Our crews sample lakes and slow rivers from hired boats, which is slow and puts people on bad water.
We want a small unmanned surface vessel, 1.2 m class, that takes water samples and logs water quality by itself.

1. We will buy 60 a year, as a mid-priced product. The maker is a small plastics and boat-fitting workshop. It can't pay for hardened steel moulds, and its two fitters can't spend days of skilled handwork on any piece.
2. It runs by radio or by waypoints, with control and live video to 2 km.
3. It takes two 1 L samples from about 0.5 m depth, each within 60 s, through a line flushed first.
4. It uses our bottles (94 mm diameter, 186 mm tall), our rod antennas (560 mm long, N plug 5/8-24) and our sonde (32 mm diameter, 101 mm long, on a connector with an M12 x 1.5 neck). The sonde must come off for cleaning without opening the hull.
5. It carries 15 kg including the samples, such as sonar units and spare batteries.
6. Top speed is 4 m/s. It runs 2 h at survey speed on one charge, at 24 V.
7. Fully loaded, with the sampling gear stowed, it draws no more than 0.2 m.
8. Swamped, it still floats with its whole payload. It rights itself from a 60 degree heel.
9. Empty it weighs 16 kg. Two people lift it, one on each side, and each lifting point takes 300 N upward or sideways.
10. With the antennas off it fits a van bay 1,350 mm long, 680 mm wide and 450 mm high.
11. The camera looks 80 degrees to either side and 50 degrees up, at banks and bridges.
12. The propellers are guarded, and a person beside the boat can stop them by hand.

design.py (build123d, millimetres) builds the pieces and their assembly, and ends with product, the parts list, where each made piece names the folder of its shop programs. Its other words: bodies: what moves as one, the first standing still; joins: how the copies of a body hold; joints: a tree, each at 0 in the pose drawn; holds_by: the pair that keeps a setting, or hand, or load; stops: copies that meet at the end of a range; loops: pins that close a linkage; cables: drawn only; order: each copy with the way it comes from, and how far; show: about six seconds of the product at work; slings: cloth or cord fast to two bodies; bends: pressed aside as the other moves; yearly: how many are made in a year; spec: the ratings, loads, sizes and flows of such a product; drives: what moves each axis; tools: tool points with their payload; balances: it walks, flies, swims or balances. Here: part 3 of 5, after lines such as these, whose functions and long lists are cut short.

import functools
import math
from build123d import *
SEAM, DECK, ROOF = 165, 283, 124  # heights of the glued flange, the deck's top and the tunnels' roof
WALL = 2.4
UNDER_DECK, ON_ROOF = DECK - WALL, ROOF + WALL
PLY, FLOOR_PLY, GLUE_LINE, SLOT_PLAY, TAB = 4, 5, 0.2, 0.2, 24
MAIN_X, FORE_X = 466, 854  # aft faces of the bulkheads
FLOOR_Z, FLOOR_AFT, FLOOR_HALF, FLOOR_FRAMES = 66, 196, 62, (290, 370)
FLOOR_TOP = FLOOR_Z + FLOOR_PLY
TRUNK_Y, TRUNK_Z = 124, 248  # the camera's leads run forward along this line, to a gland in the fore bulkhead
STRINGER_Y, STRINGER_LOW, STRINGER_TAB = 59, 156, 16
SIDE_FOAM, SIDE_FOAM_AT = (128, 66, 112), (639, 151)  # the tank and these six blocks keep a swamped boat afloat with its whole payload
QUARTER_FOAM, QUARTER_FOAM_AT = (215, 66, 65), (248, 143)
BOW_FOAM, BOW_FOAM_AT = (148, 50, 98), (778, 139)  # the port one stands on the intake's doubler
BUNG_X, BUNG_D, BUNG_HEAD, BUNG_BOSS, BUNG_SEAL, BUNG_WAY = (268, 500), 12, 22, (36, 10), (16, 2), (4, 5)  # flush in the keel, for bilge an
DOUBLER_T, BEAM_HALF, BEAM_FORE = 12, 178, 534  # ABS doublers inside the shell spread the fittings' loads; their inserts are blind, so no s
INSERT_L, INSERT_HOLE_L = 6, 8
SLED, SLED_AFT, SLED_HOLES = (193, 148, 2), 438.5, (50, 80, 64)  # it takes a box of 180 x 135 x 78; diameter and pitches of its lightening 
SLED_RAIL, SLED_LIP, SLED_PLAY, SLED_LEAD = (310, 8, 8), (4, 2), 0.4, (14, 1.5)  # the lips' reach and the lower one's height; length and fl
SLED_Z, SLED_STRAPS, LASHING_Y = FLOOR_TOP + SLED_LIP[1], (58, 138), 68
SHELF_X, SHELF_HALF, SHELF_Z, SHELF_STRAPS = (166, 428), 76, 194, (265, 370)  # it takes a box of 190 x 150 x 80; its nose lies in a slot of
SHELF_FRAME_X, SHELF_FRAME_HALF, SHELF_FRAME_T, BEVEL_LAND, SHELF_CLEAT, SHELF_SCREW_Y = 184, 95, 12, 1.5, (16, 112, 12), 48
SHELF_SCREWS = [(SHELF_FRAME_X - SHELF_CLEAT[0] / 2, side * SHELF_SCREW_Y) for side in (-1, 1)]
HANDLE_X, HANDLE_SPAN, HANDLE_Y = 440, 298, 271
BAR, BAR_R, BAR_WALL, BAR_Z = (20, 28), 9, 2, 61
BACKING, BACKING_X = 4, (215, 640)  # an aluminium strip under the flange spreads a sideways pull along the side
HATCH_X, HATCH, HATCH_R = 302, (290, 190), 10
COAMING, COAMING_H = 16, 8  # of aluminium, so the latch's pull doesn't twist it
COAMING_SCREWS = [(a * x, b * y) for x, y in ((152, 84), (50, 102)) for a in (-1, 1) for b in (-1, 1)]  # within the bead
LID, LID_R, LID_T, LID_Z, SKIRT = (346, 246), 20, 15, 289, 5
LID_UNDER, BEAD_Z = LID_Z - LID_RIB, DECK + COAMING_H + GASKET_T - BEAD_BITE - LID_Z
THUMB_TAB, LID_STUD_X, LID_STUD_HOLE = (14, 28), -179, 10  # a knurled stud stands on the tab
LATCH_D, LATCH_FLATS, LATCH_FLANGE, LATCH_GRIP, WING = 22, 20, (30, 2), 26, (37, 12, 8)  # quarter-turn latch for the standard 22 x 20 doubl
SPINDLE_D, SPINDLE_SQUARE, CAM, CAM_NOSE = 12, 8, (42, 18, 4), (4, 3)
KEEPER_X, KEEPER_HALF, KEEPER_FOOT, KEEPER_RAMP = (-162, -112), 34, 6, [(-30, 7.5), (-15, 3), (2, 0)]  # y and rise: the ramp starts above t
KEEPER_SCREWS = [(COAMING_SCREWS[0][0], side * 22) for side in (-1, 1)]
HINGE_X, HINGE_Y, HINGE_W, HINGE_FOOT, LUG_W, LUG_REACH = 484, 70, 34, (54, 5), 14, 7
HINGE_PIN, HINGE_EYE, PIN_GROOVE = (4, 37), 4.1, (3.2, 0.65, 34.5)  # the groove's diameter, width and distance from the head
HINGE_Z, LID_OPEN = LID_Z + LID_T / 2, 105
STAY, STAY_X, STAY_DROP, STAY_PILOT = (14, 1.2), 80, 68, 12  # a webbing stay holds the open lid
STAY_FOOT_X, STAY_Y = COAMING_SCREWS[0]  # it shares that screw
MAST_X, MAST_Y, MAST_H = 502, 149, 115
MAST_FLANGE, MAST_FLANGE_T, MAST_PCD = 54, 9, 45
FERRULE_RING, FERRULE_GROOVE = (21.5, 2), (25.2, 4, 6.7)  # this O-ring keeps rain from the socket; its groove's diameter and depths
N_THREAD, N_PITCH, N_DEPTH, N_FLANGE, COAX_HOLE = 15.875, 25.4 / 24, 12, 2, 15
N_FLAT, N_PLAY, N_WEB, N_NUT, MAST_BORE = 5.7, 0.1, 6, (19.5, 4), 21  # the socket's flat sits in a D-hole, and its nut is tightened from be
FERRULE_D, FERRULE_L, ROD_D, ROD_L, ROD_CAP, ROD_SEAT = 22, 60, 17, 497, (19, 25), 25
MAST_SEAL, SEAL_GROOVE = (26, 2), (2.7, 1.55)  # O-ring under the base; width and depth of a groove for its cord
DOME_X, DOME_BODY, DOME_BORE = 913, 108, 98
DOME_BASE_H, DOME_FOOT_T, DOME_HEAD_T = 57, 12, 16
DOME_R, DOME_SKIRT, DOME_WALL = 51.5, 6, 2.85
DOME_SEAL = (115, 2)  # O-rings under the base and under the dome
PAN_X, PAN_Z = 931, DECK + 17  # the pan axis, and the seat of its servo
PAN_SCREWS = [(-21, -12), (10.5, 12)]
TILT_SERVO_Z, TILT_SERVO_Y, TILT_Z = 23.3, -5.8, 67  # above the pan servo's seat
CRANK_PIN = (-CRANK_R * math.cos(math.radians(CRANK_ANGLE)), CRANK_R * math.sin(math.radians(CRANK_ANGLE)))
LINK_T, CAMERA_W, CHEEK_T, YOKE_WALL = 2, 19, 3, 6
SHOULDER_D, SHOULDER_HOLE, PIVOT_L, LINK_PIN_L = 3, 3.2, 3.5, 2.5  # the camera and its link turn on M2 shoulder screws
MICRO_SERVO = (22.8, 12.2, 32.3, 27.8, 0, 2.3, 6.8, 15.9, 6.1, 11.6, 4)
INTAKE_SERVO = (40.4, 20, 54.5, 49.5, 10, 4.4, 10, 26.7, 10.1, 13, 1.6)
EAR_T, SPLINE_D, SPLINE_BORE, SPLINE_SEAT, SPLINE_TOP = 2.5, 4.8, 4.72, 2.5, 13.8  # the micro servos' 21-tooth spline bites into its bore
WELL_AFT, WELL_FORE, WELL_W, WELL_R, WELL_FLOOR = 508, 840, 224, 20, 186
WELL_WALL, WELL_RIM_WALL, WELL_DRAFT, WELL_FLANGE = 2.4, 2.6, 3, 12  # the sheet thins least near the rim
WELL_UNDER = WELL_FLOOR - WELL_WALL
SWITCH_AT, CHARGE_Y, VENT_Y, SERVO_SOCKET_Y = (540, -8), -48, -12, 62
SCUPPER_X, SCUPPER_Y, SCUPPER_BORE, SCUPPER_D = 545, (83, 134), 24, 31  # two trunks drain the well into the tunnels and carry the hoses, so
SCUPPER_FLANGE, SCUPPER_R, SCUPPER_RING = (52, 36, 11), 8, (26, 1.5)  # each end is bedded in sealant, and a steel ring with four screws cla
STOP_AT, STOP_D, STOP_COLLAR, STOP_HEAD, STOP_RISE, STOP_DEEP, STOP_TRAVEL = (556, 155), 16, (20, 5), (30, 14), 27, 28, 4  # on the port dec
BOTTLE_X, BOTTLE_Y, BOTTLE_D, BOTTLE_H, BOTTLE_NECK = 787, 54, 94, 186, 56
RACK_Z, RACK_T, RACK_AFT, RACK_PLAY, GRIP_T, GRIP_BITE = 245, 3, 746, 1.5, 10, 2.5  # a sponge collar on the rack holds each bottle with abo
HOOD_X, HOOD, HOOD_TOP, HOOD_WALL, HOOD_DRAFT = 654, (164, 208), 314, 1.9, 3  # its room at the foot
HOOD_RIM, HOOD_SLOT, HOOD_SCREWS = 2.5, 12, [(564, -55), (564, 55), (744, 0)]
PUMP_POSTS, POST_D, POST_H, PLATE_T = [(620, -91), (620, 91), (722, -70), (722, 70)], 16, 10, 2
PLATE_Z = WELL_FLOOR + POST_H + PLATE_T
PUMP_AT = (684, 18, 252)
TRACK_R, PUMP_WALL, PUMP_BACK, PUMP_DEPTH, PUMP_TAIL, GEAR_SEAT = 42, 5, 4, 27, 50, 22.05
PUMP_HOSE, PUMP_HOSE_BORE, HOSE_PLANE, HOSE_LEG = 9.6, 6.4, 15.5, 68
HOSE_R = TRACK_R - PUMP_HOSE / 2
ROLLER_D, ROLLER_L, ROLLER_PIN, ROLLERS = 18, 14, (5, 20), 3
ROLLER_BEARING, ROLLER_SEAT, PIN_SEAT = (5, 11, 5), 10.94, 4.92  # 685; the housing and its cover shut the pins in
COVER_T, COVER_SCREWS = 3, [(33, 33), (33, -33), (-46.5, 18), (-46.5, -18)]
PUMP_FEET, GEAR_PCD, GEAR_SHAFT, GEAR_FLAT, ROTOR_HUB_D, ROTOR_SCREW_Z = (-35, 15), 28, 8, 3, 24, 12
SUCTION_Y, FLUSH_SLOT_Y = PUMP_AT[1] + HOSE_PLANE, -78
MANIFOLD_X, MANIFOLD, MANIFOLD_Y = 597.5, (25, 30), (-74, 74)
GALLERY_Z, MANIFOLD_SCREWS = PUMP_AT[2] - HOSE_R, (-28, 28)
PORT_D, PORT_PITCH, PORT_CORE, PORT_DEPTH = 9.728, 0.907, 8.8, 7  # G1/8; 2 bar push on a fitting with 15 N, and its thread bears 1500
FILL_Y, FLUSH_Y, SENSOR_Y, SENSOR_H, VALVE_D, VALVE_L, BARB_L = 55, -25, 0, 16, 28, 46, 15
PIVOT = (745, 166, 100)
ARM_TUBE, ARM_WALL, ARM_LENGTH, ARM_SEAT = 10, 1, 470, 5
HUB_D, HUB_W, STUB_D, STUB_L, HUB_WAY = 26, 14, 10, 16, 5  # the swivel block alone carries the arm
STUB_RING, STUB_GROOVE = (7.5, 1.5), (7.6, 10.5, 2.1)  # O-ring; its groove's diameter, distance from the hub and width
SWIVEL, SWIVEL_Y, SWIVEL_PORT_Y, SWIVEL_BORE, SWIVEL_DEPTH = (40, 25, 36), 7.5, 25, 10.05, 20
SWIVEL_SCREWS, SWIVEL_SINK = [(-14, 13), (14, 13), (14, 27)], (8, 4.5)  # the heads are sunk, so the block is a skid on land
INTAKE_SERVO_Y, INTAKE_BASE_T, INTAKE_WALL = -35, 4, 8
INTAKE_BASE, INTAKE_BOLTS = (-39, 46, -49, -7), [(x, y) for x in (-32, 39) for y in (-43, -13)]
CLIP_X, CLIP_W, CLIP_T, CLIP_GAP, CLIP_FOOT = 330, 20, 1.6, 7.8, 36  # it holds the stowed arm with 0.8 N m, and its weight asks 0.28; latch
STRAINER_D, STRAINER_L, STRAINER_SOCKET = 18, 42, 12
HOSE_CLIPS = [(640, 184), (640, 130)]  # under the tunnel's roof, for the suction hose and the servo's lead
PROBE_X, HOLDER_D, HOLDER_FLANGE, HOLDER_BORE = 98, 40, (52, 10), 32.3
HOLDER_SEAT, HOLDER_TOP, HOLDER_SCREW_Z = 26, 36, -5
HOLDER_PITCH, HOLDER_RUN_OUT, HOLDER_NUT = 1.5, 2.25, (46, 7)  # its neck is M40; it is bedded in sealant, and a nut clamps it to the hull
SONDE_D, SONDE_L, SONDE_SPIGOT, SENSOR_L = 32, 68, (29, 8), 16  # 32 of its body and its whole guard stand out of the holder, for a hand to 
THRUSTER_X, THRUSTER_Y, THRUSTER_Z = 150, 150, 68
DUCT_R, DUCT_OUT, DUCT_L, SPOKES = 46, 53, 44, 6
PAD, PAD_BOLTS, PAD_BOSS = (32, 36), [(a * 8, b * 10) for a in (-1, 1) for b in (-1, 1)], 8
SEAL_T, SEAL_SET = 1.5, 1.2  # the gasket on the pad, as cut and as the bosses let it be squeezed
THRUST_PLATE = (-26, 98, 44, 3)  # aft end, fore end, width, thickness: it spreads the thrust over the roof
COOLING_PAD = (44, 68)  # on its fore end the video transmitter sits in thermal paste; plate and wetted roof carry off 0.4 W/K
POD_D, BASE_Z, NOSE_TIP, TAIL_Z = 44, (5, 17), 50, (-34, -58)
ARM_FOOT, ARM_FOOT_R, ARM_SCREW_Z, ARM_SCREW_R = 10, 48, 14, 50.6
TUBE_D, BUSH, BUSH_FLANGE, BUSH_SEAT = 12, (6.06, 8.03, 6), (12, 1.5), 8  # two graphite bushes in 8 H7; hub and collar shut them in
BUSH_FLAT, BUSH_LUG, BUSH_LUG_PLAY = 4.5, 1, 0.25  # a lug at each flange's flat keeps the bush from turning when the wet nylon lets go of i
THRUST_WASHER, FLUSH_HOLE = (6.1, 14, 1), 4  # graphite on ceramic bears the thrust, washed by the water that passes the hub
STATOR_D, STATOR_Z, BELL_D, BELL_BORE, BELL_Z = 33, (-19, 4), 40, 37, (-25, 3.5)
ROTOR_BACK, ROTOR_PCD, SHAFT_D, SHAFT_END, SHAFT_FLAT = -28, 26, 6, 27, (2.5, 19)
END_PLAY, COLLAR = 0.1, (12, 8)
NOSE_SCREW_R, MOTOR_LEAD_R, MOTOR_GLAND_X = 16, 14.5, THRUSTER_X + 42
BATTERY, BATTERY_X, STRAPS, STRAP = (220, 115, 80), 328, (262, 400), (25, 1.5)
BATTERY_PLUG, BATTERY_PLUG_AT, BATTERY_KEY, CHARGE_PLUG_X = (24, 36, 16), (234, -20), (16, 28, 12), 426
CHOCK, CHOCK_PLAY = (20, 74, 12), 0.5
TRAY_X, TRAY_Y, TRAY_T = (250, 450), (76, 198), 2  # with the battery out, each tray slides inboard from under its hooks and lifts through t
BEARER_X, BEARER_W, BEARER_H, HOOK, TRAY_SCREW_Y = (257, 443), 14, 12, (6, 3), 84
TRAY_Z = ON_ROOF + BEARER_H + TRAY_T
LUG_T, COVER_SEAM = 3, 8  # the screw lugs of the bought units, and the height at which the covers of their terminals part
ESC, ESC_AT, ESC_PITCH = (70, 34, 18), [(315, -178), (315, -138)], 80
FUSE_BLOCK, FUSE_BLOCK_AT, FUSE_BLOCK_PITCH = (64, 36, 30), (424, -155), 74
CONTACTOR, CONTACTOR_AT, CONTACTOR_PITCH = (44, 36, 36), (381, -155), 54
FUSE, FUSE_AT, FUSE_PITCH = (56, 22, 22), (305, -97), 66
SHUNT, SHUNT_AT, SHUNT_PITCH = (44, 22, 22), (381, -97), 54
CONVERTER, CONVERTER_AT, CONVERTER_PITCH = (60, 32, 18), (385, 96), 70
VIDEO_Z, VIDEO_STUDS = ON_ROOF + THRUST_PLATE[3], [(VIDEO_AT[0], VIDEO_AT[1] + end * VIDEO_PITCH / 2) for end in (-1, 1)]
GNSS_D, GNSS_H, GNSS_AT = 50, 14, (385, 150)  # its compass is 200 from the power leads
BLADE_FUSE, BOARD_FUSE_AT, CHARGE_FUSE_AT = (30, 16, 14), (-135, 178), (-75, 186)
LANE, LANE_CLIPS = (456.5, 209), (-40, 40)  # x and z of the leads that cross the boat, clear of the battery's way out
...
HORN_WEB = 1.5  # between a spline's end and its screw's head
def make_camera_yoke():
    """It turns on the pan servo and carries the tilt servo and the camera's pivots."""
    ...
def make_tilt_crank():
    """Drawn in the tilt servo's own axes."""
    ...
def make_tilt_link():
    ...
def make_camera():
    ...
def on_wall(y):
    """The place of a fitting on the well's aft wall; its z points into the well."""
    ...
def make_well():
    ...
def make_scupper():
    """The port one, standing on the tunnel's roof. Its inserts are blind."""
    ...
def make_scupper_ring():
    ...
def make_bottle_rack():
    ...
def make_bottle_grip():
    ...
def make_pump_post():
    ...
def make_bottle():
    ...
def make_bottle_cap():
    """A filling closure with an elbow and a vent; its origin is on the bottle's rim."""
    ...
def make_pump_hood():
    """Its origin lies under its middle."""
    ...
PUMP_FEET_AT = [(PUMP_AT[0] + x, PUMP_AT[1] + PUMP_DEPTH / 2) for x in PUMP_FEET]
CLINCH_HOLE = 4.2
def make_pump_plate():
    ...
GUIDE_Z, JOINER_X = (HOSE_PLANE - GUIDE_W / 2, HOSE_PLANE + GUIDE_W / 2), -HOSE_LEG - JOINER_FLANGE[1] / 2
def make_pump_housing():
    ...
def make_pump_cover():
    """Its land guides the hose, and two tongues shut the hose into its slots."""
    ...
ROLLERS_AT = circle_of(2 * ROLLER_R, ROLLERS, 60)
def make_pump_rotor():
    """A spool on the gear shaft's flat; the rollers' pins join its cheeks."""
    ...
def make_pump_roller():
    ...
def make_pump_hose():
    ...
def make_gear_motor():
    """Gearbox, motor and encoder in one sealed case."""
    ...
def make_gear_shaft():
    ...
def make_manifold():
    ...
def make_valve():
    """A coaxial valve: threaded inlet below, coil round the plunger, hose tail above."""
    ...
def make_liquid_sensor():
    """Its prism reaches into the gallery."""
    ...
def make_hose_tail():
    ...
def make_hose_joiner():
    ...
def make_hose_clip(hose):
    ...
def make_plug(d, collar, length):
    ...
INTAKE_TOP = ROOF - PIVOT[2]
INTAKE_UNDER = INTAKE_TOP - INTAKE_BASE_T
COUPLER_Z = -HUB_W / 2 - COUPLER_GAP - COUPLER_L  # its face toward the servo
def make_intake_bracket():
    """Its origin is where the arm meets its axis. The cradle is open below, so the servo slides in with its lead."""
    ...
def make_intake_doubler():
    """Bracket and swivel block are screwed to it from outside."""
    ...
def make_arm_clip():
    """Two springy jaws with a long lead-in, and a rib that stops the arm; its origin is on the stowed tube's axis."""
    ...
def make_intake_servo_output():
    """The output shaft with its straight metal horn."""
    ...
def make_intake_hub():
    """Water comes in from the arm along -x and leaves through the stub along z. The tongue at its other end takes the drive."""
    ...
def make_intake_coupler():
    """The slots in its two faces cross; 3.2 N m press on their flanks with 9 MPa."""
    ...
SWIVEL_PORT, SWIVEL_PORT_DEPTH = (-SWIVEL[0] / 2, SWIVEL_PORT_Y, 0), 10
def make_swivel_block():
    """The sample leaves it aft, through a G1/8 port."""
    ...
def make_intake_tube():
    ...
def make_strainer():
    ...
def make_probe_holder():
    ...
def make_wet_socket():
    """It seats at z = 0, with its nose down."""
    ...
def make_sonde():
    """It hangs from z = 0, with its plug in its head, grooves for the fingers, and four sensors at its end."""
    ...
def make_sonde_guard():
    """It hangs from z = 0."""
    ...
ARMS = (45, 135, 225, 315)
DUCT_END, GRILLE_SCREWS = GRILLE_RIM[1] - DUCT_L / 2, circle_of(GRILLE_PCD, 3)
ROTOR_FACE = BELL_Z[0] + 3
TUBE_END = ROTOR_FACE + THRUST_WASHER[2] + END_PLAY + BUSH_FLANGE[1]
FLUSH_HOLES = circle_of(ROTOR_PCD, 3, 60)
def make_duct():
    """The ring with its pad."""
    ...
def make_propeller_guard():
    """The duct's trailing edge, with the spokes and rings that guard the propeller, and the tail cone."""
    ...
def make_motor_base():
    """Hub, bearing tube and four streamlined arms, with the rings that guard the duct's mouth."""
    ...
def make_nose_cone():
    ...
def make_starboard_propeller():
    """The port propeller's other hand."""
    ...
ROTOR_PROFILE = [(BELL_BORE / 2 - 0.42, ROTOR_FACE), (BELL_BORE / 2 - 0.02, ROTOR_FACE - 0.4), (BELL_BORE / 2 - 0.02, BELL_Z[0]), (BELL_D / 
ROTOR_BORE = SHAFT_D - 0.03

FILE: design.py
def make_rotor_hub():
    """It joins shaft, magnet ring and propeller, and carries the thrust washer."""
    with BuildPart() as hub:
        turned((0, ROTOR_FACE), *ROTOR_PROFILE, (BELL_D / 2, ROTOR_BACK), (0, ROTOR_BACK))
        bore((0, 0, ROTOR_FACE), DOWN, ROTOR_BORE, ROTOR_FACE - ROTOR_BACK, lead=0.3)
        for x, y in circle_of(ROTOR_PCD, 3):
            bore((x, y, ROTOR_BACK), UP, 3, ROTOR_FACE - ROTOR_BACK)
        for x, y in FLUSH_HOLES:
            bore((x, y, ROTOR_BACK), UP, FLUSH_HOLE, ROTOR_FACE - ROTOR_BACK)
    return hub.part


def make_thruster_shaft():
    with BuildPart() as shaft:
        post((0, 0, ROTOR_BACK), UP, SHAFT_D, SHAFT_END - ROTOR_BACK)
        chamfer(shaft.edges().filter_by(GeomType.CIRCLE), 0.5)
        block(SHAFT_FLAT[0], SHAFT_D, -SHAFT_D, SHAFT_D, SHAFT_FLAT[1], SHAFT_END, Mode.SUBTRACT)
    return shaft.part


def make_stator():
    """Nine wound teeth, potted in epoxy."""
    with BuildPart() as stator:
        with BuildSketch(Plane.XY.offset(STATOR_Z[0])):
            Circle(STATOR_D / 2)
            with PolarLocations(STATOR_D / 2, 9):
                Rectangle(4, 2, mode=Mode.SUBTRACT)
            Circle(TUBE_D / 2 + 0.04, mode=Mode.SUBTRACT)
        extrude(amount=STATOR_Z[1] - STATOR_Z[0])
    return stator.part


def make_magnet_ring():
    """A steel ring lined with twelve magnets."""
    with BuildPart() as ring:
        with BuildSketch(Plane.XY.offset(STATOR_Z[0] + 1)):
            Circle(BELL_BORE / 2 + 0.1)
            Circle(STATOR_D / 2 + 0.5, mode=Mode.SUBTRACT)
            with PolarLocations(BELL_BORE / 2, 12):
                Rectangle(5, 1.6, mode=Mode.SUBTRACT)
        extrude(amount=STATOR_Z[1] - STATOR_Z[0] - 2)
        turned((BELL_BORE / 2, BELL_Z[0]), (BELL_D / 2, BELL_Z[0]), (BELL_D / 2, BELL_Z[1]), (BELL_BORE / 2, BELL_Z[1]))
    return ring.part


def make_bush():
    """Three grooves lead water over its thrust face."""
    (hole, outer, length), (flange, thick) = BUSH, BUSH_FLANGE
    with BuildPart() as bush:
        turned((hole / 2, thick), (flange / 2, thick), (flange / 2, 0), (outer / 2, 0), (outer / 2, 0.5 - length), (outer / 2 - 0.3, -length), (hole / 2, -length))
        with Locations((0, 0, thick)):
            with PolarLocations(flange / 3, 3):
                Box(flange / 2, 1, 0.8, mode=Mode.SUBTRACT)
        block(BUSH_FLAT, flange, -flange, flange, 0, thick, Mode.SUBTRACT)
    return bush.part


COLLAR_Z = BASE_Z[1] + BUSH_FLANGE[1] + END_PLAY + COLLAR[1] / 2


def make_collar():
    with BuildPart() as collar:
        Cylinder(COLLAR[0] / 2, COLLAR[1])
        Cylinder(SHAFT_D / 2 + 0.015, COLLAR[1], mode=Mode.SUBTRACT)
        bore((0, 0, 0), FORE, 4, COLLAR[0])
    return collar.part


STUD_HOLES = [(x - THRUSTER_X, y - THRUSTER_Y, 3) for x, y in VIDEO_STUDS]  # only the port plate takes studs


def make_thruster_plate():
    (aft, fore, width, thick), (length, across) = THRUST_PLATE, COOLING_PAD
    with BuildPart() as plate:
        block(aft, fore, -width / 2, width / 2, 0, thick)
        block(fore - length, fore, -across / 2, across / 2, 0, thick)
        fillet(plate.edges().filter_by(Axis.Z), 5)
        holes_at(0, [(x, y, CLEAR[4]) for y, x in PAD_BOLTS] + [(MOTOR_GLAND_X - THRUSTER_X, 0, 20)] + STUD_HOLES)
    return plate.part


def make_thruster_gasket():
    with BuildPart() as gasket:
        with BuildSketch():
            RectangleRounded(PAD[1], PAD[0], 5)
            with Locations([(x, y) for y, x in PAD_BOLTS]):
                Circle(PAD_BOSS / 2 + 0.4, mode=Mode.SUBTRACT)
        extrude(amount=SEAL_T)
    return gasket.part


# ================================================================ electrics

TRAY_SCREWS = [(x, side * TRAY_SCREW_Y) for side in SIDES for x in BEARER_X]
POWER_SCREWS = ([(x + end * pitch / 2, y) for (x, y), pitch in (*[(at, ESC_PITCH) for at in ESC_AT], (FUSE_AT, FUSE_PITCH), (SHUNT_AT, SHUNT_PITCH)) for end in (-1, 1)]
                + [(x, y + end * pitch / 2) for (x, y), pitch in ((CONTACTOR_AT, CONTACTOR_PITCH), (FUSE_BLOCK_AT, FUSE_BLOCK_PITCH)) for end in (-1, 1)])
CONVERTER_SCREWS = [(CONVERTER_AT[0] + end * CONVERTER_PITCH / 2, CONVERTER_AT[1]) for end in (-1, 1)]
BOARD_POSTS = [(BOARD_AT[0] + x, BOARD_AT[1] + y) for x, y in BOARD_HOLES]


def tray(side, holes):
    with BuildPart() as plate:
        block(*TRAY_X, side * TRAY_Y[0], side * TRAY_Y[1], 0, TRAY_T)
        fillet(plate.edges().filter_by(Axis.Z), 6)
        holes_at(0, holes + [(x, y, CLEAR[3.5]) for x, y in TRAY_SCREWS if y * side > 0])
    return plate.part


def make_power_plate():
    """It spreads the speed controllers' 8 W."""
    return tray(-1, [(x, y, CLINCH_HOLE) for x, y in POWER_SCREWS])

def make_electronics_tray():
    return tray(1, [(x, y, CLINCH_HOLE) for x, y in CONVERTER_SCREWS] + [(x, y, CLEAR[3]) for x, y in BOARD_POSTS] + [(BOARD_AT[0] + BOARD[0] / 2, BOARD_AT[1] + BOARD[1] / 2, 56)])


def board_shape(thickness, hole):
    with BuildPart() as board:
        with BuildSketch():
            RectangleRounded(*BOARD[:2], 3, align=Align.MIN)
            with Locations(BOARD_HOLES):
                Circle(hole / 2, mode=Mode.SUBTRACT)
        extrude(amount=thickness)
    return board.part


def make_control_board():
    return board_shape(BOARD[2], 3.2)


def make_splash_guard():
    return board_shape(GUARD_T, CLEAR[3])


def make_unit(size, pitch=0, cover=False, fins=0):
    """A closed unit, with screw lugs at its ends, and a cover over its terminals or fins on top."""
    with BuildPart() as unit:
        Box(*size, align=LOW)
        fillet(unit.edges().filter_by(Axis.Z), 2)
        if pitch:
            with BuildSketch():
                SlotCenterToCenter(pitch, 9)
                with GridLocations(pitch, 0, 2, 1):
                    Circle(CLEAR[3] / 2, mode=Mode.SUBTRACT)
            extrude(amount=LUG_T)
        if cover:
            with BuildSketch(Plane.XY.offset(COVER_SEAM)):
                Rectangle(size[0] + 1, size[1] + 1)
                RectangleRounded(size[0] - 1.2, size[1] - 1.2, 1.4, mode=Mode.SUBTRACT)
            extrude(amount=0.6, mode=Mode.SUBTRACT)
        if fins:
            with Locations((0, 0, size[2])):
                with GridLocations(0, size[1] / fins, 1, fins - 1):
                    Box(size[0] / 2, 2, 8, mode=Mode.SUBTRACT)
    return unit.part


def make_cable_clip():
    """An adhesive base with a loop along y."""
    reach = MAIN_X - LANE[0] + 6
    with BuildPart() as clip:
        Box(20, 20, 2, align=LOW)
        block(-7, 7, -4, 4, 2, reach + 1.5)
        block(-5.5, 5.5, -4, 4, 2, reach, Mode.SUBTRACT)
    return clip.part


def battery_key():
    """One end is round, so the plug fits one way only."""
    width, length, _ = BATTERY_KEY
    with BuildSketch() as key:
        Rectangle(width, length)
        fillet(key.vertices().group_by(Axis.Y)[0], width / 2 - 1)
    return key.sketch


def make_battery():
    """Its poles lie sunk in a socket."""
    x, y = BATTERY_PLUG_AT
    with BuildPart() as battery:
        Box(*BATTERY, align=LOW)
        fillet(battery.edges().filter_by(Axis.Z), 6)
        extrude(Pos(x - BATTERY_X, y, BATTERY[2]) * battery_key(), amount=-BATTERY_KEY[2] - 0.5, mode=Mode.SUBTRACT)
        post((CHARGE_PLUG_X - BATTERY_X, 0, BATTERY[2]), UP, 10, 4)  # charging plug
    return battery.part


def make_battery_plug():
    with BuildPart() as plug:
        Box(*BATTERY_PLUG, align=LOW)
        fillet(plug.edges().group_by(Axis.Z)[-1], 2)
        extrude(battery_key(), amount=-BATTERY_KEY[2])
    return plug.part


def make_strap(across, height):
    """Closed round a section of that size."""
    width, thick = STRAP
    with BuildPart() as strap:
        with BuildSketch(Plane.YZ):
            RectangleRounded(across + 2 * thick, height + 2 * thick, thick)
            Rectangle(across, height, mode=Mode.SUBTRACT)
        extrude(amount=width / 2, both=True)
    return strap.part


SWITCH_D, SWITCH_H, SWITCH_NECK, SWITCH_SHROUD = 34, 22, 12, (21, 16)


def make_switch_body():
    """It seats on the well's floor at z = 0, with its neck and its shrouded terminals below."""
    r = SWITCH_D / 2
    with BuildPart() as switch:
        turned((0, -SWITCH_NECK), (11, -SWITCH_NECK), (11, 0), (r, 0), (r, SWITCH_H - 2), (r - 2, SWITCH_H), (6.05, SWITCH_H), (6.05, SWITCH_H - 6), (8.05, SWITCH_H - 6), (8.05, SWITCH_H - 9.1), (0, SWITCH_H - 9.1))
        post((0, 0, -SWITCH_NECK), DOWN, *SWITCH_SHROUD)
    return switch.part


def make_switch_knob():
    with BuildPart() as knob:
        post((0, 0, SWITCH_H - 9.05), UP, 16, 3)
        post((0, 0, SWITCH_H - 9), UP, 12, 10)
        with BuildSketch(Plane.XY.offset(SWITCH_H + 1)):
            SlotOverall(38, 12)
        extrude(amount=20)
        fillet(knob.edges().group_by(Axis.Z)[-1], 3)
    return knob.part


def make_stop_body():
    """It seats on the deck at z = 0; the head's stem slides in it."""
    r, (collar, height) = STOP_D / 2, STOP_COLLAR
    with BuildPart() as body:
        turned((0, -STOP_DEEP), (r - 0.5, -STOP_DEEP), (r - 0.5, -12), (r, -12), (r, 0), (collar / 2, 0), (collar / 2, height - 1), (collar / 2 - 1, height),
               (5.05, height), (5.05, 0), (6.05, 0), (6.05, -2.1 - STOP_TRAVEL), (0, -2.1 - STOP_TRAVEL))
    return body.part


def make_stop_head():
    d, height = STOP_HEAD
    with BuildPart() as head:
        post((0, 0, STOP_RISE), DOWN, d, height)
        fillet(head.edges().group_by(Axis.Z)[-1], height / 2)
        post((0, 0, -0.05), UP, 10, STOP_RISE - height + 0.05)
        post((0, 0, -0.05), DOWN, 12, 2)
    return head.part


SOCKET_NECK, SOCKET_BACK, SOCKET_FRONT, PLUG_THREAD, SAMPLER_PLUG_L, SERVO_PLUG_L = 9, 14, 12, 8, 36, 30  # the servo's plug passes through a scupper


@functools.cache
def make_socket(d):
    """A sealed round socket with that thread before and behind its flange."""
    r = d / 2
    with BuildPart() as socket:
        turned((0, -SOCKET_BACK), (r - 2, -SOCKET_BACK), (r - 2, -SOCKET_NECK), (r, -SOCKET_NECK), (r, 0), (r + 2, 0), (r + 2, 2), (r, 2), (r, SOCKET_FRONT), (0, SOCKET_FRONT))
    return socket.part


def make_round_plug(d, length):
    """It seats on its socket's end at z = 0."""
    r = d / 2
    with BuildPart() as plug:
        turned((0, 0), (r, 0), (r, -PLUG_THREAD), (r + 2, -PLUG_THREAD), (r + 2, 4), (r + 1, 5), (r, length - PLUG_THREAD), (0, length - PLUG_THREAD))
    return plug.part


def make_vent():
    with BuildPart() as vent:
        post((0, 0, 0), DOWN, 12, 8)
        hexagon(17, 0, 4)
        post((0, 0, 4), UP, 15, 3)
    return vent.part


def make_gnss():
    with BuildPart() as gnss:
        Cylinder(GNSS_D / 2, GNSS_H, align=LOW)
        fillet(gnss.edges().group_by(Axis.Z)[-1], 5)
    return gnss.part


# ================================================================ standard parts


@functools.cache
def make_screw(d, length, head, tapping=False):
    """head: "button", "cap" or "pan". The face that bears on the work is z = 0."""
    across, high = {"button": BUTTON_HEADS, "cap": CAP_HEADS, "pan": PAN_HEADS}[head][d]
    r, tip = across / 2, ((0.1 * d, 0.8 * d) if tapping else (0.38 * d, 0.12 * d))
    crown = {"button": [(r, 0.15 * high), (0.9 * r, 0.4 * high), (0.42 * r, high)], "cap": [(r, 0.9 * high), (0.9 * r, high)], "pan": [(r, 0.5 * high), (0.62 * r, high)]}[head]
    with BuildPart() as screw:
        turned((0, -length), (tip[0], -length), (d / 2, tip[1] - length), (d / 2, 0), (r, 0), *crown, (0, high))
        if head == "pan":
            with Locations((0, 0, high), Location((0, 0, high), (0, 0, 90))):
                Box(0.9 * d, 0.2 * d, high, mode=Mode.SUBTRACT)
        else:
            hexagon(0.64 * d if head == "button" else 0.83 * d, 0.4 * high, high, Mode.SUBTRACT)
    return screw.part


@functools.cache
def make_countersunk_screw(length):
    """M3; its top is z = 0."""
    with BuildPart() as screw:
        turned((0, -length), (1.2, -length), (1.5, 0.3 - length), (1.5, -1.86), (3.36, 0), (0, 0))
        hexagon(2, -1.3, 1.3, Mode.SUBTRACT)
    return screw.part


@functools.cache
def make_shoulder_screw(length):
    """M2; the shoulder seats on z = 0."""
    r = SHOULDER_D / 2
    with BuildPart() as screw:
        turned((0, -4), (0.8, -4), (1, -3.8), (1, 0), (r, 0), (r, length), (2.5, length), (2.5, length + 1.6), (2.2, length + 1.9), (0, length + 1.9))
        hexagon(1.5, length + 0.6, 1.3, Mode.SUBTRACT)
    return screw.part


@functools.cache
def make_set_screw(length):
    """M4; its top is z = 0."""
    with BuildPart() as screw:
        turned((0, -length), (1.5, -length), (2, 0.5 - length), (2, 0), (0, 0))
        hexagon(2, -1.5, 1.5, Mode.SUBTRACT)
    return screw.part


@functools.cache
def make_sleeve(hole, outer, low, high):
    """A washer, insert or bearing ring."""
    with BuildPart() as sleeve:
        turned((hole / 2, low), (outer / 2, low), (outer / 2, high), (hole / 2, high))
    return sleeve.part


@functools.cache
def make_nut(d, across, height, collar=0):
    """A nut, a lock nut with its collar, or a standoff."""
    with BuildPart() as nut:
        hexagon(across, 0, height)
        if collar:
            post((0, 0, height), UP, across - 0.4, collar)
        bore((0, 0, 0), UP, d, height + collar)
    return nut.part


def make_thumb_screw(d, length):
    """DIN 464, with a collar under its knurled head."""
    r, collar, top = d / 2, d + 2, 2 * d + 1.5
    with BuildPart() as screw:
        turned((0, -length), (r - 0.3, -length), (r, 0.3 - length), (r, 0), (d, 0), (d, collar), (2 * d - 0.3, collar), (2 * d, collar + 0.3), (2 * d, top - 0.3), (2 * d - 0.3, top), (0, top))
    return screw.part


def make_clinch_stud():
    """M3 x 12, flush with the sheet at z = 0."""
    with BuildPart() as stud:
        turned((0, 0), (1.5, 0), (1.5, 11.65), (1.15, 12), (0, 12))
    return stud.part


def make_guard_post():
    with BuildPart() as standoff:
        hexagon(5.5, 0, GUARD_POST)
        post((0, 0, 0), DOWN, 3, 6)
        bore((0, 0, GUARD_POST), DOWN, 3, 7)
    return standoff.part


def make_clinch_nut():
    with BuildPart() as nut:
        turned((1.5, -0.9), (CLINCH_HOLE / 2, -0.9), (CLINCH_HOLE / 2, 0), (3.15, 0), (3.15, 1.5), (1.5, 1.5))
    return nut.part


@functools.cache
def make_pin(d, length):
    with BuildPart() as pin:
        Cylinder(d / 2, length, align=LOW)
        chamfer(pin.edges().filter_by(GeomType.CIRCLE), d / 10)
    return pin.part


@functools.cache
def make_o_ring(hole, cord):
    with BuildPart() as ring:
        Torus((hole + cord) / 2, cord / 2)
    return ring.part


def make_gland():
    """M12."""
    with BuildPart() as gland:
        turned((3.7, -8), (6, -8), (6, 5.5), (8.4, 5.5), (8.4, 16), (6, 22), (3.7, 22))
        hexagon(15, 0, 3.5)
        bore((0, 0, -8), UP, 7.4, 30)
    return gland.part


# ================================================================ places


def athwart(at):
    """The axes of what turns about y: z to port, y down."""
    return Plane(at, x_dir=FORE, z_dir=PORT).location


def on_bulkhead(y, z):
    return Plane((MAIN_X, y, z), x_dir=UP, z_dir=AFT).location


FLIP = Rot(180, 0, 0)
THRUSTERS = [Plane((THRUSTER_X, side * THRUSTER_Y, THRUSTER_Z), x_dir=PORT, z_dir=FORE).location for side in SIDES]
PUMP = athwart(PUMP_AT)
PUMP_ROTOR = PUMP * Rot(0, 0, 180)
ROLLER_PLACES = [PUMP_ROTOR * Pos(x, y, HOSE_PLANE) for x, y in ROLLERS_AT]
ROLLER_BEARINGS = [place * Pos(0, 0, z) for place in ROLLER_PLACES for z in (-ROLLER_L / 2, ROLLER_L / 2 - ROLLER_BEARING[2])]
HOSE_END = PUMP_AT[0] - HOSE_LEG
INTAKE_HUB = athwart(PIVOT)
INTAKE_DRIVE = INTAKE_HUB * Pos(0, 0, INTAKE_SERVO_Y) * Rot(0, 0, 180)
PAN = Pos(PAN_X, 0, PAN_Z)
TILT_DRIVE = athwart((PAN_X, TILT_SERVO_Y, PAN_Z + TILT_SERVO_Z))
CAMERA_AT = (PAN_X, 0, PAN_Z + TILT_Z)
LINK_PLAY = (LINK_PIN_L - LINK_T) / 2
LINK = TILT_DRIVE * Pos(CRANK_PIN[0], -CRANK_PIN[1], SPLINE_TOP + HORN_WEB + LINK_PLAY)
LID_STUD = Pos(HATCH_X + LID_STUD_X, 0, LID_Z + LID_T)
MASTS = [Pos(MAST_X, side * MAST_Y, DECK) for side in SIDES]
DOME_TOP = DECK + DOME_BASE_H
HINGE_PINS = [facing((HINGE_X, side * (HINGE_Y + HINGE_W / 2), HINGE_Z), (0, -side, 0)) for side in SIDES]
STAY_ENDS = [Pos(HATCH_X + x, STAY_Y, z - STAY[1]) * FLIP for x, z in ((STAY_FOOT_X, UNDER_DECK), (STAY_X, LID_UNDER))]
BRACKETS = [Pos(x, y, SEAM + WALL) * Rot(0, 0, 180 * (x < HANDLE_X)) for x, y in HANDLE_FEET]
BEARERS = [Pos(x, 0, ON_ROOF) * Rot(0, 0, turn) for turn in (180, 0) for x in BEARER_X]
SLEDS = [Pos(SLED_AFT + k * SLED[0], 0, SLED_Z) for k in (0, 1)]
CHOCKS = [Pos(BATTERY_X - (BATTERY[0] + CHOCK[0]) / 2 - CHOCK_PLAY, 0, FLOOR_TOP), Pos(FORE_X, 0, FLOOR_TOP + CHOCK[0] / 2) * Rot(0, -90, 0)]  # battery and sleds lie in a row between them
SCUPPER_FACES = [Pos(x, y, ON_ROOF) * FLIP for x, y in SCUPPER_FEET] + [Pos(x, y, WELL_UNDER) for x, y in SCUPPER_HEADS]
TANK_VENT, TANK_GLAND = (facing((FORE_X, side * TRUNK_Y, TRUNK_Z), AFT) for side in SIDES)
JOINER = facing((PUMP_AT[0] + JOINER_X, SUCTION_Y, PUMP_AT[2] + HOSE_R), FORE)
FILL_VALVES = [Pos(MANIFOLD_X, side * FILL_Y, PLATE_Z + MANIFOLD[1]) for side in SIDES]
FLUSH_VALVE = facing((MANIFOLD_X + MANIFOLD[0] / 2, FLUSH_Y, GALLERY_Z), FORE)
HOSE_TAILS = [facing((MANIFOLD_X + MANIFOLD[0] / 2, SUCTION_Y, GALLERY_Z), FORE), Pos(PIVOT) * facing(SWIVEL_PORT, AFT)]
PANEL_NUT, SEALING_WASHER = 2.8, (4.2, 9, 1)
BEHIND_WALL = Pos(0, 0, -WELL_RIM_WALL) * FLIP
M12_NUTS = [Pos(x, y, ROOF) * FLIP for x, y in ROOF_GLANDS] + [on_wall(y) * BEHIND_WALL for y in (VENT_Y, SERVO_SOCKET_Y)] + [place * Pos(0, 0, -PLY) * FLIP for place in (TANK_VENT, TANK_GLAND)]
M16_NUTS = [on_wall(y) * BEHIND_WALL for y in (CHARGE_Y, SUCTION_Y)] + [Pos(*STOP_AT, UNDER_DECK) * FLIP]
TAIL_CLIPS = [HOSE_TAILS[1] * Pos(0, 0, 11), JOINER * Pos(0, 0, -6), *[place * Pos(0, 0, VALVE_L + 6) for place in (*FILL_VALVES, FLUSH_VALVE)]]
CABLE_CLIPS = [on_bulkhead(y, LANE[1]) for y in LANE_CLIPS] + [Plane((x, y, ROOF), x_dir=PORT, z_dir=DOWN).location for x, y in HOSE_CLIPS]

if __name__ == "__main__":
    bracket, bar, handle_plate, hinge_block, side_rail = make_handle_bracket(), make_handle_bar(), make_handle_plate(), make_hinge_block(), make_side_rail()
    floor_frame, stringer, bearer, strap, scupper = make_floor_frame(), make_stringer(), make_bearer(), make_strap(BATTERY[1], BATTERY[2] + FLOOR_PLY), make_scupper()
    side_foam, quarter_foam, chock, blade_fuse = make_block(SIDE_FOAM), make_block(QUARTER_FOAM), make_block(CHOCK), make_unit(BLADE_FUSE, cover=True)
    mast, mast_socket, ring_nut, ferrule, rod = make_antenna_base(), make_antenna_socket(), make_ring_nut(), make_antenna_ferrule(), make_antenna_rod()
    micro_servo, micro_output = make_servo_case(MICRO_SERVO), make_micro_servo_output()
    bottle, cap, valve, roller, pump_post, clinch_nut = make_bottle(), make_bottle_cap(), make_valve(), make_pump_roller(), make_pump_post(), make_clinch_nut()
    duct, guard, motor_base, nose, rotor_hub, shaft = make_duct(), make_propeller_guard(), make_motor_base(), make_nose_cone(), make_rotor_hub(), make_thruster_shaft()
    stator, magnet_ring, bush, collar, thruster_plate, thruster_gasket = make_stator(), make_magnet_ring(), make_bush(), make_collar(), make_thruster_plate(), make_thruster_gasket()
    gland, hose_tail, port_plug, guard_post, thumb_screw = make_gland(), make_hose_tail(), make_plug(PORT_D, 14, PORT_DEPTH), make_guard_post(), make_thumb_screw(3, 8)
    esc, vent, m22_nut, clinch_stud = make_unit(ESC, ESC_PITCH, cover=True), make_vent(), make_nut(22, 27, 3), make_clinch_stud()
    sled, sled_rail, sled_strap, shelf_strap, shelf_screw = make_payload_sled(), make_sled_rail(), make_strap(2 * LASHING_Y, SLED[2]), make_strap(2 * LASHING_Y, FLOOR_PLY), make_thumb_screw(4, 10)
    bow_foam, bung_boss, bung, scupper_ring = make_block(BOW_FOAM), make_bung_boss(), make_plug(BUNG_D, BUNG_HEAD, 9), make_scupper_ring()
    hinge_pin, e_clip, cable_clip = make_hinge_pin(), make_e_clip(), make_cable_clip()
    lock_nut, m3_insert, m4_insert = make_nut(4, 7, 3.2, 1.8), make_sleeve(3, 4, -INSERT_L, 0), make_sleeve(4, 5, -INSERT_L, 0)

    assembly = Compound(children=[
        # ---- shell
        Pos(0, 0, 0) * make_hull(),  # Hull-1
        Pos(0, 0, 0) * make_deck(),  # Deck-1
        Pos(0, 0, SEAM) * make_bow_rail(),  # Bow rail-1
        Pos(0, 0, SEAM) * make_stern_rail(),  # Stern rail-1
        *[Pos(0, 0, SEAM) * Rot(turn, 0, 0) * side_rail for turn in (180, 0)],  # Side rail
        Plane.YZ.offset(MAIN_X).location * make_main_bulkhead(),  # Main bulkhead-1
        Plane.YZ.offset(FORE_X).location * make_fore_bulkhead(),  # Fore bulkhead-1
        *[Plane.YZ.offset(x).location * floor_frame for x in FLOOR_FRAMES],  # Floor frame
        *[Pos(0, side * STRINGER_Y + PLY / 2, 0) * Rot(90, 0, 0) * stringer for side in SIDES],  # Stringer
        Pos(0, 0, FLOOR_Z) * make_battery_floor(),  # Battery floor-1
        Pos(0, 0, FLOOR_Z) * make_hold_floor(),  # Hold floor-1
        *[place * chock for place in CHOCKS],  # Battery chock
        *[Pos(SIDE_FOAM_AT[0], side * SIDE_FOAM_AT[1], ON_ROOF) * side_foam for side in SIDES],  # Side foam
        *[Pos(QUARTER_FOAM_AT[0], side * QUARTER_FOAM_AT[1], UNDER_DECK - QUARTER_FOAM[2]) * quarter_foam for side in SIDES],  # Quarter foam
        *[Pos(BOW_FOAM_AT[0], side * BOW_FOAM_AT[1], z) * bow_foam for side, z in zip(SIDES, (ON_ROOF, ON_ROOF + DOUBLER_T))],  # Bow foam
        *[place * bearer for place in BEARERS],  # Bearer
        Pos(0, 0, UNDER_DECK - DOUBLER_T) * make_deck_beam(),  # Deck beam-1
        *[Pos(x, y, UNDER_DECK) * m3_insert for x, y in MAST_SCREWS + HINGE_FEET],  # Beam insert
        *[Pos(x, 0, WALL) * bung_boss for x in BUNG_X],  # Bung boss
        *[Pos(x, 0, WALL + SEAL_GROOVE[1] / 2) * make_o_ring(*BUNG_SEAL) for x in BUNG_X],  # Bung O-ring
        *[Pos(x, 0, WALL) * FLIP * bung for x in BUNG_X],  # Bung
        *[Pos(x, y, ON_ROOF) * gland for x, y in ROOF_GLANDS],  # Gland M12
        TANK_GLAND * gland,  # Tank gland-1
        *[place * make_nut(12, 15, PANEL_NUT) for place in M12_NUTS],  # Panel nut M12
        # ---- payload
        *[Pos(MAIN_X + PLY + SLED_RAIL[0] / 2, 0, FLOOR_TOP) * Rot(0, 0, turn) * sled_rail for turn in (180, 0)],  # Sled rail
        *[place * sled for place in SLEDS],  # Payload sled
        *[place * Pos(x, 0, SLED[2] / 2) * sled_strap for place in SLEDS for x in SLED_STRAPS],  # Sled strap
        Plane.YZ.offset(SHELF_FRAME_X).location * make_shelf_frame(),  # Shelf frame-1
        Pos(SHELF_SCREWS[0][0], 0, SHELF_Z - SHELF_CLEAT[2]) * make_shelf_cleat(),  # Shelf cleat-1
        *[Pos(x, y, SHELF_Z) * m4_insert for x, y in SHELF_SCREWS],  # Shelf insert
        Pos(0, 0, SHELF_Z) * make_payload_shelf(),  # Payload shelf-1
        *[Pos(x, y, SHELF_Z + FLOOR_PLY) * shelf_screw for x, y in SHELF_SCREWS],  # Shelf screw
        *[Pos(x, 0, SHELF_Z + FLOOR_PLY / 2) * shelf_strap for x in SHELF_STRAPS],  # Shelf strap
        # ---- handles
        *[place * bracket for place in BRACKETS],  # Handle bracket
        *[Pos(HANDLE_X, side * HANDLE_Y, SEAM + WALL + BAR_Z) * bar for side in SIDES],  # Handle bar
        *[Pos(0, 0, SEAM - WALL - BACKING / 2) * Rot(turn, 0, 0) * Pos(0, 0, -BACKING / 2) * handle_plate for turn in (180, 0)],  # Handle plate
        *[Pos(x, y, SEAM + WALL) * FLIP * make_sleeve(6, 7, -10, 0) for x, y, _ in FLANGE_HOLES],  # Handle insert
        *[Pos(x, y, SEAM - WALL - BACKING) * FLIP * make_screw(6, 20, "button") for x, y, _ in FLANGE_HOLES],  # Handle bolt
        # ---- hatch
        Pos(HATCH_X, 0, DECK) * make_coaming(),  # Coaming-1
        *[Pos(HATCH_X + x, y, UNDER_DECK) * FLIP * make_screw(4, 10, "button") for x, y in COAMING_SCREWS[1:]],  # Coaming screw
        Pos(HATCH_X, STAY_Y, 0) * make_lid_stay(),  # Lid stay-1
        *[place * make_sleeve(4.3, 9, 0, 0.8) for place in STAY_ENDS],  # Lid stay washer
        STAY_ENDS[0] * Pos(0, 0, 0.8) * make_screw(4, 12, "button"),  # Stay foot screw-1
        STAY_ENDS[1] * Pos(0, 0, 0.8) * make_screw(3.5, 13, "pan", True),  # Lid stay screw-1
        Pos(HATCH_X, 0, DECK + COAMING_H) * make_hatch_gasket(),  # Hatch gasket-1
        Pos(HATCH_X, 0, LID_Z) * make_lid(),  # Lid-1
        LID_STUD * m3_insert,  # Lid insert-1
        LID_STUD * thumb_screw,  # Lid stud-1
        *[Pos(HINGE_X, side * HINGE_Y, HINGE_Z) * hinge_block for side in SIDES],  # Hinge block
        *[place * hinge_pin for place in HINGE_PINS],  # Hinge pin
        *[Plane((place * Pos(0, 0, PIN_GROOVE[2])).position, x_dir=DOWN, z_dir=Plane(place).z_dir).location * e_clip for place in HINGE_PINS],  # Hinge pin clip
        *[Pos(x, y, DECK + HINGE_FOOT[1]) * make_screw(3, 12, "button") for x, y in HINGE_FEET],  # Hinge screw
        Pos(LATCH_AT) * make_latch_body(),  # Latch body-1
        Pos(LATCH_AT) * make_latch_knob(),  # Latch knob-1
        Pos(*LATCH_AT[:2], LID_UNDER) * FLIP * m22_nut,  # Latch nut-1
        Pos(LATCH_AT) * Pos(0, 0, -LATCH_GRIP) * make_latch_cam(),  # Latch cam-1
        Pos(LATCH_AT) * Pos(0, 0, -LATCH_GRIP - CAM[2]) * FLIP * make_screw(6, 10, "button"),  # Latch screw-1
        Pos(HATCH_X, 0, UNDER_DECK) * make_latch_keeper(),  # Latch keeper-1
        *[Pos(HATCH_X + x, y, UNDER_DECK - KEEPER_FOOT) * FLIP * make_screw(4, 16, "button") for x, y in KEEPER_SCREWS],  # Keeper screw
        # ---- antennas
        *[place * mast for place in MASTS],  # Antenna base
        *[place * Pos(0, 0, SEAL_GROOVE[1] / 2) * make_o_ring(*MAST_SEAL) for place in MASTS],  # Antenna O-ring
        *[place * Pos(0, 0, MAST_H - sum(FERRULE_GROOVE[1:]) / 2) * make_o_ring(*FERRULE_RING) for place in MASTS],  # Ferrule O-ring
        *[Pos(x, y, DECK + MAST_FLANGE_T) * make_screw(3, 16, "button") for x, y in MAST_SCREWS],  # Antenna screw
        *[place * Pos(0, 0, MAST_SEAT) * mast_socket for place in MASTS],  # Antenna socket
        *[place * Pos(0, 0, MAST_SEAT - N_WEB) * FLIP * ring_nut for place in MASTS],  # Antenna socket nut
        *[place * Pos(0, 0, MAST_SEAT + N_FLANGE) * ferrule for place in MASTS],  # Antenna ferrule
        *[place * Pos(0, 0, MAST_SEAT + N_FLANGE + FERRULE_L) * rod for place in MASTS],  # Antenna rod
        # ---- dome and camera
        Pos(DOME_X, 0, DECK) * make_dome_base(),  # Dome base-1
        Pos(0, 0, UNDER_DECK - DOUBLER_T) * make_dome_ring(),  # Dome ring-1
        *[Pos(x, y, UNDER_DECK) * m4_insert for x, y in DOME_SCREWS],  # Dome insert
        *[Pos(x, y, DECK + DOME_FOOT_T) * make_screw(4, 20, "button") for x, y in DOME_SCREWS],  # Dome base screw
        *[Pos(DOME_X, 0, z) * make_o_ring(*DOME_SEAL) for z in (DECK + SEAL_GROOVE[1] / 2, DOME_TOP - SEAL_GROOVE[1] / 2)],  # Dome O-ring
        Pos(DOME_X, 0, DOME_TOP) * make_dome(),  # Dome-1
        *[Pos(x, y, DOME_TOP + DOME_WALL) * make_screw(4, 25, "button") for x, y in DOME_SCREWS],  # Dome screw
        *[Pos(x, y, DOME_TOP - DOME_HEAD_T) * FLIP * lock_nut for x, y in DOME_SCREWS],  # Dome nut
        Pos(PAN_X, 0, DECK) * make_pan_mount(),  # Pan mount-1
        *[Pos(PAN_X + x, y, UNDER_DECK) * FLIP * make_screw(2.9, 9.5, "pan", True) for x, y in PAN_SCREWS],  # Pan mount screw
        *[place * micro_servo for place in (PAN, TILT_DRIVE)],  # Camera servo
        *[place * micro_output for place in (PAN, TILT_DRIVE)],  # Camera servo output

        *[place * Pos(x, y, EAR_T) * make_screw(2.2, 8, "pan", True) for place in (PAN, TILT_DRIVE) for x, y in servo_ears(MICRO_SERVO)],  # Camera servo screw
        *[place * Pos(0, 0, SPLINE_TOP + HORN_WEB) * make_screw(2, 6, "pan") for place in (PAN, TILT_DRIVE)],  # Horn screw
        PAN * make_camera_yoke(),  # Camera yoke-1
        TILT_DRIVE * make_tilt_crank(),  # Tilt crank-1
        LINK * make_tilt_link(),  # Tilt link-1
        LINK * Pos(0, 0, -LINK_PLAY) * make_shoulder_screw(LINK_PIN_L),  # Crank pin-1
        LINK * Pos(0, TILT_SERVO_Z - TILT_Z, -LINK_PLAY) * make_shoulder_screw(LINK_PIN_L),  # Camera pin-1
        Pos(CAMERA_AT) * make_camera(),  # Camera-1
        *[Pos(CAMERA_AT) * facing((0, side * CAMERA_W / 2, 0), (0, side, 0)) * make_shoulder_screw(PIVOT_L) for side in SIDES],  # Camera pivot
        # ---- sampling well
        Pos(0, 0, 0) * make_well(),  # Well-1
        *[Pos(SCUPPER_X, 0, ON_ROOF) * Rot(0, 0, turn) * Pos(0, SCUPPER_Y[1]) * scupper for turn in (180, 0)],  # Scupper
        *[place * m4_insert for place in SCUPPER_FACES],  # Scupper insert
        *[Pos(SCUPPER_X, side * y, z) * scupper_ring for y, z in ((SCUPPER_Y[1], ROOF - SCUPPER_RING[1]), (SCUPPER_Y[0], WELL_FLOOR)) for side in SIDES],  # Scupper ring
        *[place * Pos(0, 0, WALL + SCUPPER_RING[1]) * make_screw(4, 10, "button") for place in SCUPPER_FACES],  # Scupper screw
        Pos(0, 0, RACK_Z) * make_bottle_rack(),  # Bottle rack-1
        Pos(0, 0, RACK_Z + RACK_T) * make_bottle_grip(),  # Bottle grip-1
        *[Pos(BOTTLE_X, side * BOTTLE_Y, WELL_FLOOR) * bottle for side in SIDES],  # Bottle
        *[Pos(BOTTLE_X, side * BOTTLE_Y, WELL_FLOOR + BOTTLE_H) * cap for side in SIDES],  # Bottle cap
        Pos(*SWITCH_AT, WELL_FLOOR) * make_switch_body(),  # Main switch-1
        Pos(*SWITCH_AT, WELL_FLOOR) * make_switch_knob(),  # Main switch knob-1
        Pos(*SWITCH_AT, WELL_UNDER) * FLIP * m22_nut,  # Switch nut-1
        Pos(*STOP_AT, DECK) * make_stop_body(),  # Stop button-1
        Pos(*STOP_AT, DECK) * make_stop_head(),  # Stop button head-1
        on_wall(CHARGE_Y) * make_socket(16),  # Charge socket-1
        *[place * vent for place in (on_wall(VENT_Y), TANK_VENT)],  # Vent
        on_wall(SUCTION_Y) * make_socket(16),  # Sampler socket-1
        on_wall(SUCTION_Y) * Pos(0, 0, SOCKET_FRONT) * make_round_plug(16, SAMPLER_PLUG_L),  # Sampler plug-1
        on_wall(SERVO_SOCKET_Y) * make_socket(12),  # Servo socket-1
        on_wall(SERVO_SOCKET_Y) * Pos(0, 0, SOCKET_FRONT) * make_round_plug(12, SERVO_PLUG_L),  # Servo plug-1
        *[place * make_nut(16, 19, PANEL_NUT) for place in M16_NUTS],  # Panel nut M16
        *[Pos(x, y, WELL_FLOOR) * pump_post for x, y in PUMP_POSTS],  # Pump post
        *[Pos(x, y, WELL_FLOOR + POST_H) * m4_insert for x, y in PUMP_POSTS],  # Post insert
        Pos(0, 0, PLATE_Z - PLATE_T) * make_pump_plate(),  # Pump plate-1
        *[Pos(x, y, PLATE_Z) * make_screw(4, 8, "button") for x, y in PUMP_POSTS],  # Pump plate screw
        *[Pos(at) * FLIP * clinch_nut for at in [(x, y, PLATE_Z - PLATE_T) for x, y in HOOD_SCREWS] + [(x, y, TRAY_Z - TRAY_T) for x, y in POWER_SCREWS + CONVERTER_SCREWS]],  # Clinch nut
        Pos(HOOD_X, 0, PLATE_Z) * make_pump_hood(),  # Pump hood-1
        *[Pos(x, y, PLATE_Z + HOOD_WALL) * make_screw(3, 6, "button") for x, y in HOOD_SCREWS],  # Hood screw
        # ---- pump and valves
        PUMP * make_pump_housing(),  # Pump housing-1
        *[Pos(x, y, PLATE_Z - PLATE_T) * FLIP * make_screw(3.5, 9.5, "pan", True) for x, y in PUMP_FEET_AT + [(MANIFOLD_X, y) for y in MANIFOLD_SCREWS]],  # Pump foot screw
        PUMP * make_gear_motor(),  # Pump motor-1
        PUMP_ROTOR * make_gear_shaft(),  # Pump motor shaft-1
        *[PUMP * Pos(x, y, PUMP_BACK) * make_countersunk_screw(8) for x, y in circle_of(GEAR_PCD, 4, 45)],  # Pump motor screw
        PUMP_ROTOR * make_pump_rotor(),  # Pump rotor-1
        PUMP_ROTOR * facing((ROTOR_HUB_D / 2 - 0.5, 0, ROTOR_SCREW_Z), FORE) * m4_insert,  # Pump rotor insert-1
        PUMP_ROTOR * facing((GEAR_FLAT + 8, 0, ROTOR_SCREW_Z), FORE) * make_set_screw(8),  # Pump set screw-1
        *[place * roller for place in ROLLER_PLACES],  # Pump roller
        *[place * Pos(0, 0, -ROLLER_PIN[1] / 2) * make_pin(*ROLLER_PIN) for place in ROLLER_PLACES],  # Roller pin
        *[place * make_sleeve(ROLLER_BEARING[0], 6.9, 0, ROLLER_BEARING[2]) for place in ROLLER_BEARINGS],  # Roller inner ring
        *[place * make_sleeve(7, ROLLER_BEARING[1], 0, ROLLER_BEARING[2]) for place in ROLLER_BEARINGS],  # Roller outer ring
        PUMP * Pos(0, 0, HOSE_PLANE) * make_pump_hose(),  # Pump hose-1
        PUMP * Pos(0, 0, PUMP_DEPTH) * make_pump_cover(),  # Pump cover-1
        *[PUMP * Pos(x, y, PUMP_DEPTH) * m3_insert for x, y in COVER_SCREWS],  # Pump cover insert
        *[PUMP * Pos(x, y, PUMP_DEPTH + COVER_T) * thumb_screw for x, y in COVER_SCREWS],  # Pump cover screw
        Pos(MANIFOLD_X, 0, PLATE_Z) * make_manifold(),  # Manifold-1
        *[facing((MANIFOLD_X, y, GALLERY_Z), (0, y, 0)) * port_plug for y in MANIFOLD_Y],  # Manifold plug
        *[place * valve for place in FILL_VALVES],  # Valve
        FLUSH_VALVE * valve,  # Flush valve-1
        Pos(MANIFOLD_X, SENSOR_Y, PLATE_Z + MANIFOLD[1]) * make_liquid_sensor(),  # Liquid sensor-1
        *[place * hose_tail for place in HOSE_TAILS],  # Hose tail
        JOINER * make_hose_joiner(),  # Hose joiner-1
        *[Plane((HOSE_END + 5, SUCTION_Y, PUMP_AT[2] + side * HOSE_R), x_dir=UP, z_dir=FORE).location * make_hose_clip(PUMP_HOSE) for side in SIDES],  # Hose clip
        *[place * make_hose_clip(8) for place in TAIL_CLIPS],  # Tail clip
        # ---- intake arm and probe
        Pos(PIVOT) * make_intake_bracket(),  # Intake bracket-1
        Pos(*PIVOT[:2], ON_ROOF) * make_intake_doubler(),  # Intake doubler-1
        *[Pos(x, y, ON_ROOF) * FLIP * m4_insert for x, y in INTAKE_SCREWS],  # Intake insert
        *[Pos(PIVOT) * Pos(x, y, INTAKE_UNDER) * FLIP * make_screw(4, 12, "button") for x, y in INTAKE_BOLTS],  # Intake bolt
        INTAKE_DRIVE * make_servo_case(INTAKE_SERVO),  # Intake servo-1
        INTAKE_DRIVE * make_intake_servo_output(),  # Intake servo output-1
        *[INTAKE_DRIVE * Pos(x, y) * FLIP * make_screw(3.5, 9.5, "pan", True) for x, y in servo_ears(INTAKE_SERVO)],  # Intake servo screw
        INTAKE_HUB * make_intake_hub(),  # Intake hub-1
        INTAKE_HUB * Pos(0, 0, COUPLER_Z) * make_intake_coupler(),  # Intake coupler-1
        INTAKE_HUB * Pos(0, 0, HUB_W / 2 + STUB_GROOVE[1] + STUB_GROOVE[2] / 2) * make_o_ring(*STUB_RING),  # Swivel O-ring-1
        Pos(PIVOT) * make_swivel_block(),  # Swivel block-1
        *[Pos(PIVOT) * Pos(x, y, INTAKE_TOP - SWIVEL[2] + SWIVEL_SINK[1]) * FLIP * make_screw(4, 40, "cap") for x, y in SWIVEL_SCREWS],  # Swivel screw
        Pos(PIVOT) * facing((-ARM_SEAT, 0, 0), AFT) * make_intake_tube(),  # Intake tube-1
        Pos(PIVOT) * facing((STRAINER_SOCKET - ARM_SEAT - ARM_LENGTH, 0, 0), AFT) * make_strainer(),  # Strainer-1
        Pos(CLIP_X, *PIVOT[1:]) * make_arm_clip(),  # Arm clip-1
        Pos(PROBE_X, 0, ROOF) * make_probe_holder(),  # Probe holder-1
        Pos(PROBE_X, 0, ON_ROOF) * make_nut(HOLDER_D, *HOLDER_NUT),  # Holder nut-1
        Pos(PROBE_X, 0, ROOF + HOLDER_SEAT) * make_wet_socket(),  # Sonde socket-1
        Pos(PROBE_X, 0, ROOF + HOLDER_SEAT) * make_sonde(),  # Sonde-1
        Pos(PROBE_X, 0, ROOF + HOLDER_SEAT - SONDE_L) * make_sonde_guard(),  # Sonde guard-1
        facing((PROBE_X - HOLDER_FLANGE[0] / 2, 0, ROOF + HOLDER_SCREW_Z), AFT) * make_set_screw(10),  # Sonde set screw-1
        # ---- thrusters
        *[place * duct for place in THRUSTERS],  # Duct
        *[place * guard for place in THRUSTERS],  # Propeller guard
        *[place * Pos(x, y, -DUCT_L / 2) * FLIP * make_screw(2.9, 9.5, "pan", True) for place in THRUSTERS for x, y in GRILLE_SCREWS],  # Propeller guard screw
        *[Pos(x, y, ROOF) * m4_insert for x, y in THRUSTER_BOLTS],  # Duct insert
        *[Pos(THRUSTER_X, side * THRUSTER_Y, ROOF - SEAL_T) * thruster_gasket for side in SIDES],  # Thruster gasket
        *[Pos(THRUSTER_X, side * THRUSTER_Y, ON_ROOF) * thruster_plate for side in SIDES],  # Thruster plate
        *[Pos(x, y, ON_ROOF + THRUST_PLATE[3]) * make_sleeve(*SEALING_WASHER[:2], 0, SEALING_WASHER[2]) for x, y in THRUSTER_BOLTS],  # Sealing washer
        *[Pos(x, y, ON_ROOF + THRUST_PLATE[3] + SEALING_WASHER[2]) * make_screw(4, 12, "button") for x, y in THRUSTER_BOLTS],  # Thruster bolt
        *[place * motor_base for place in THRUSTERS],  # Motor base
        *[place * Rot(0, 0, angle) * facing((ARM_SCREW_R, 0, ARM_SCREW_Z), FORE) * make_screw(2.9, 9.5, "pan", True) for place in THRUSTERS for angle in ARMS],  # Motor base screw
        *[place * seat * bush for place in THRUSTERS for seat in (Pos(0, 0, BASE_Z[1]), Pos(0, 0, TUBE_END) * FLIP)],  # Thruster bush
        *[place * stator for place in THRUSTERS],  # Stator
        *[place * magnet_ring for place in THRUSTERS],  # Magnet ring
        *[place * rotor_hub for place in THRUSTERS],  # Rotor hub
        *[place * Pos(0, 0, ROTOR_FACE) * make_sleeve(*THRUST_WASHER[:2], 0, THRUST_WASHER[2]) for place in THRUSTERS],  # Thrust washer
        *[place * shaft for place in THRUSTERS],  # Thruster shaft
        THRUSTERS[0] * make_starboard_propeller(),  # Starboard propeller-1
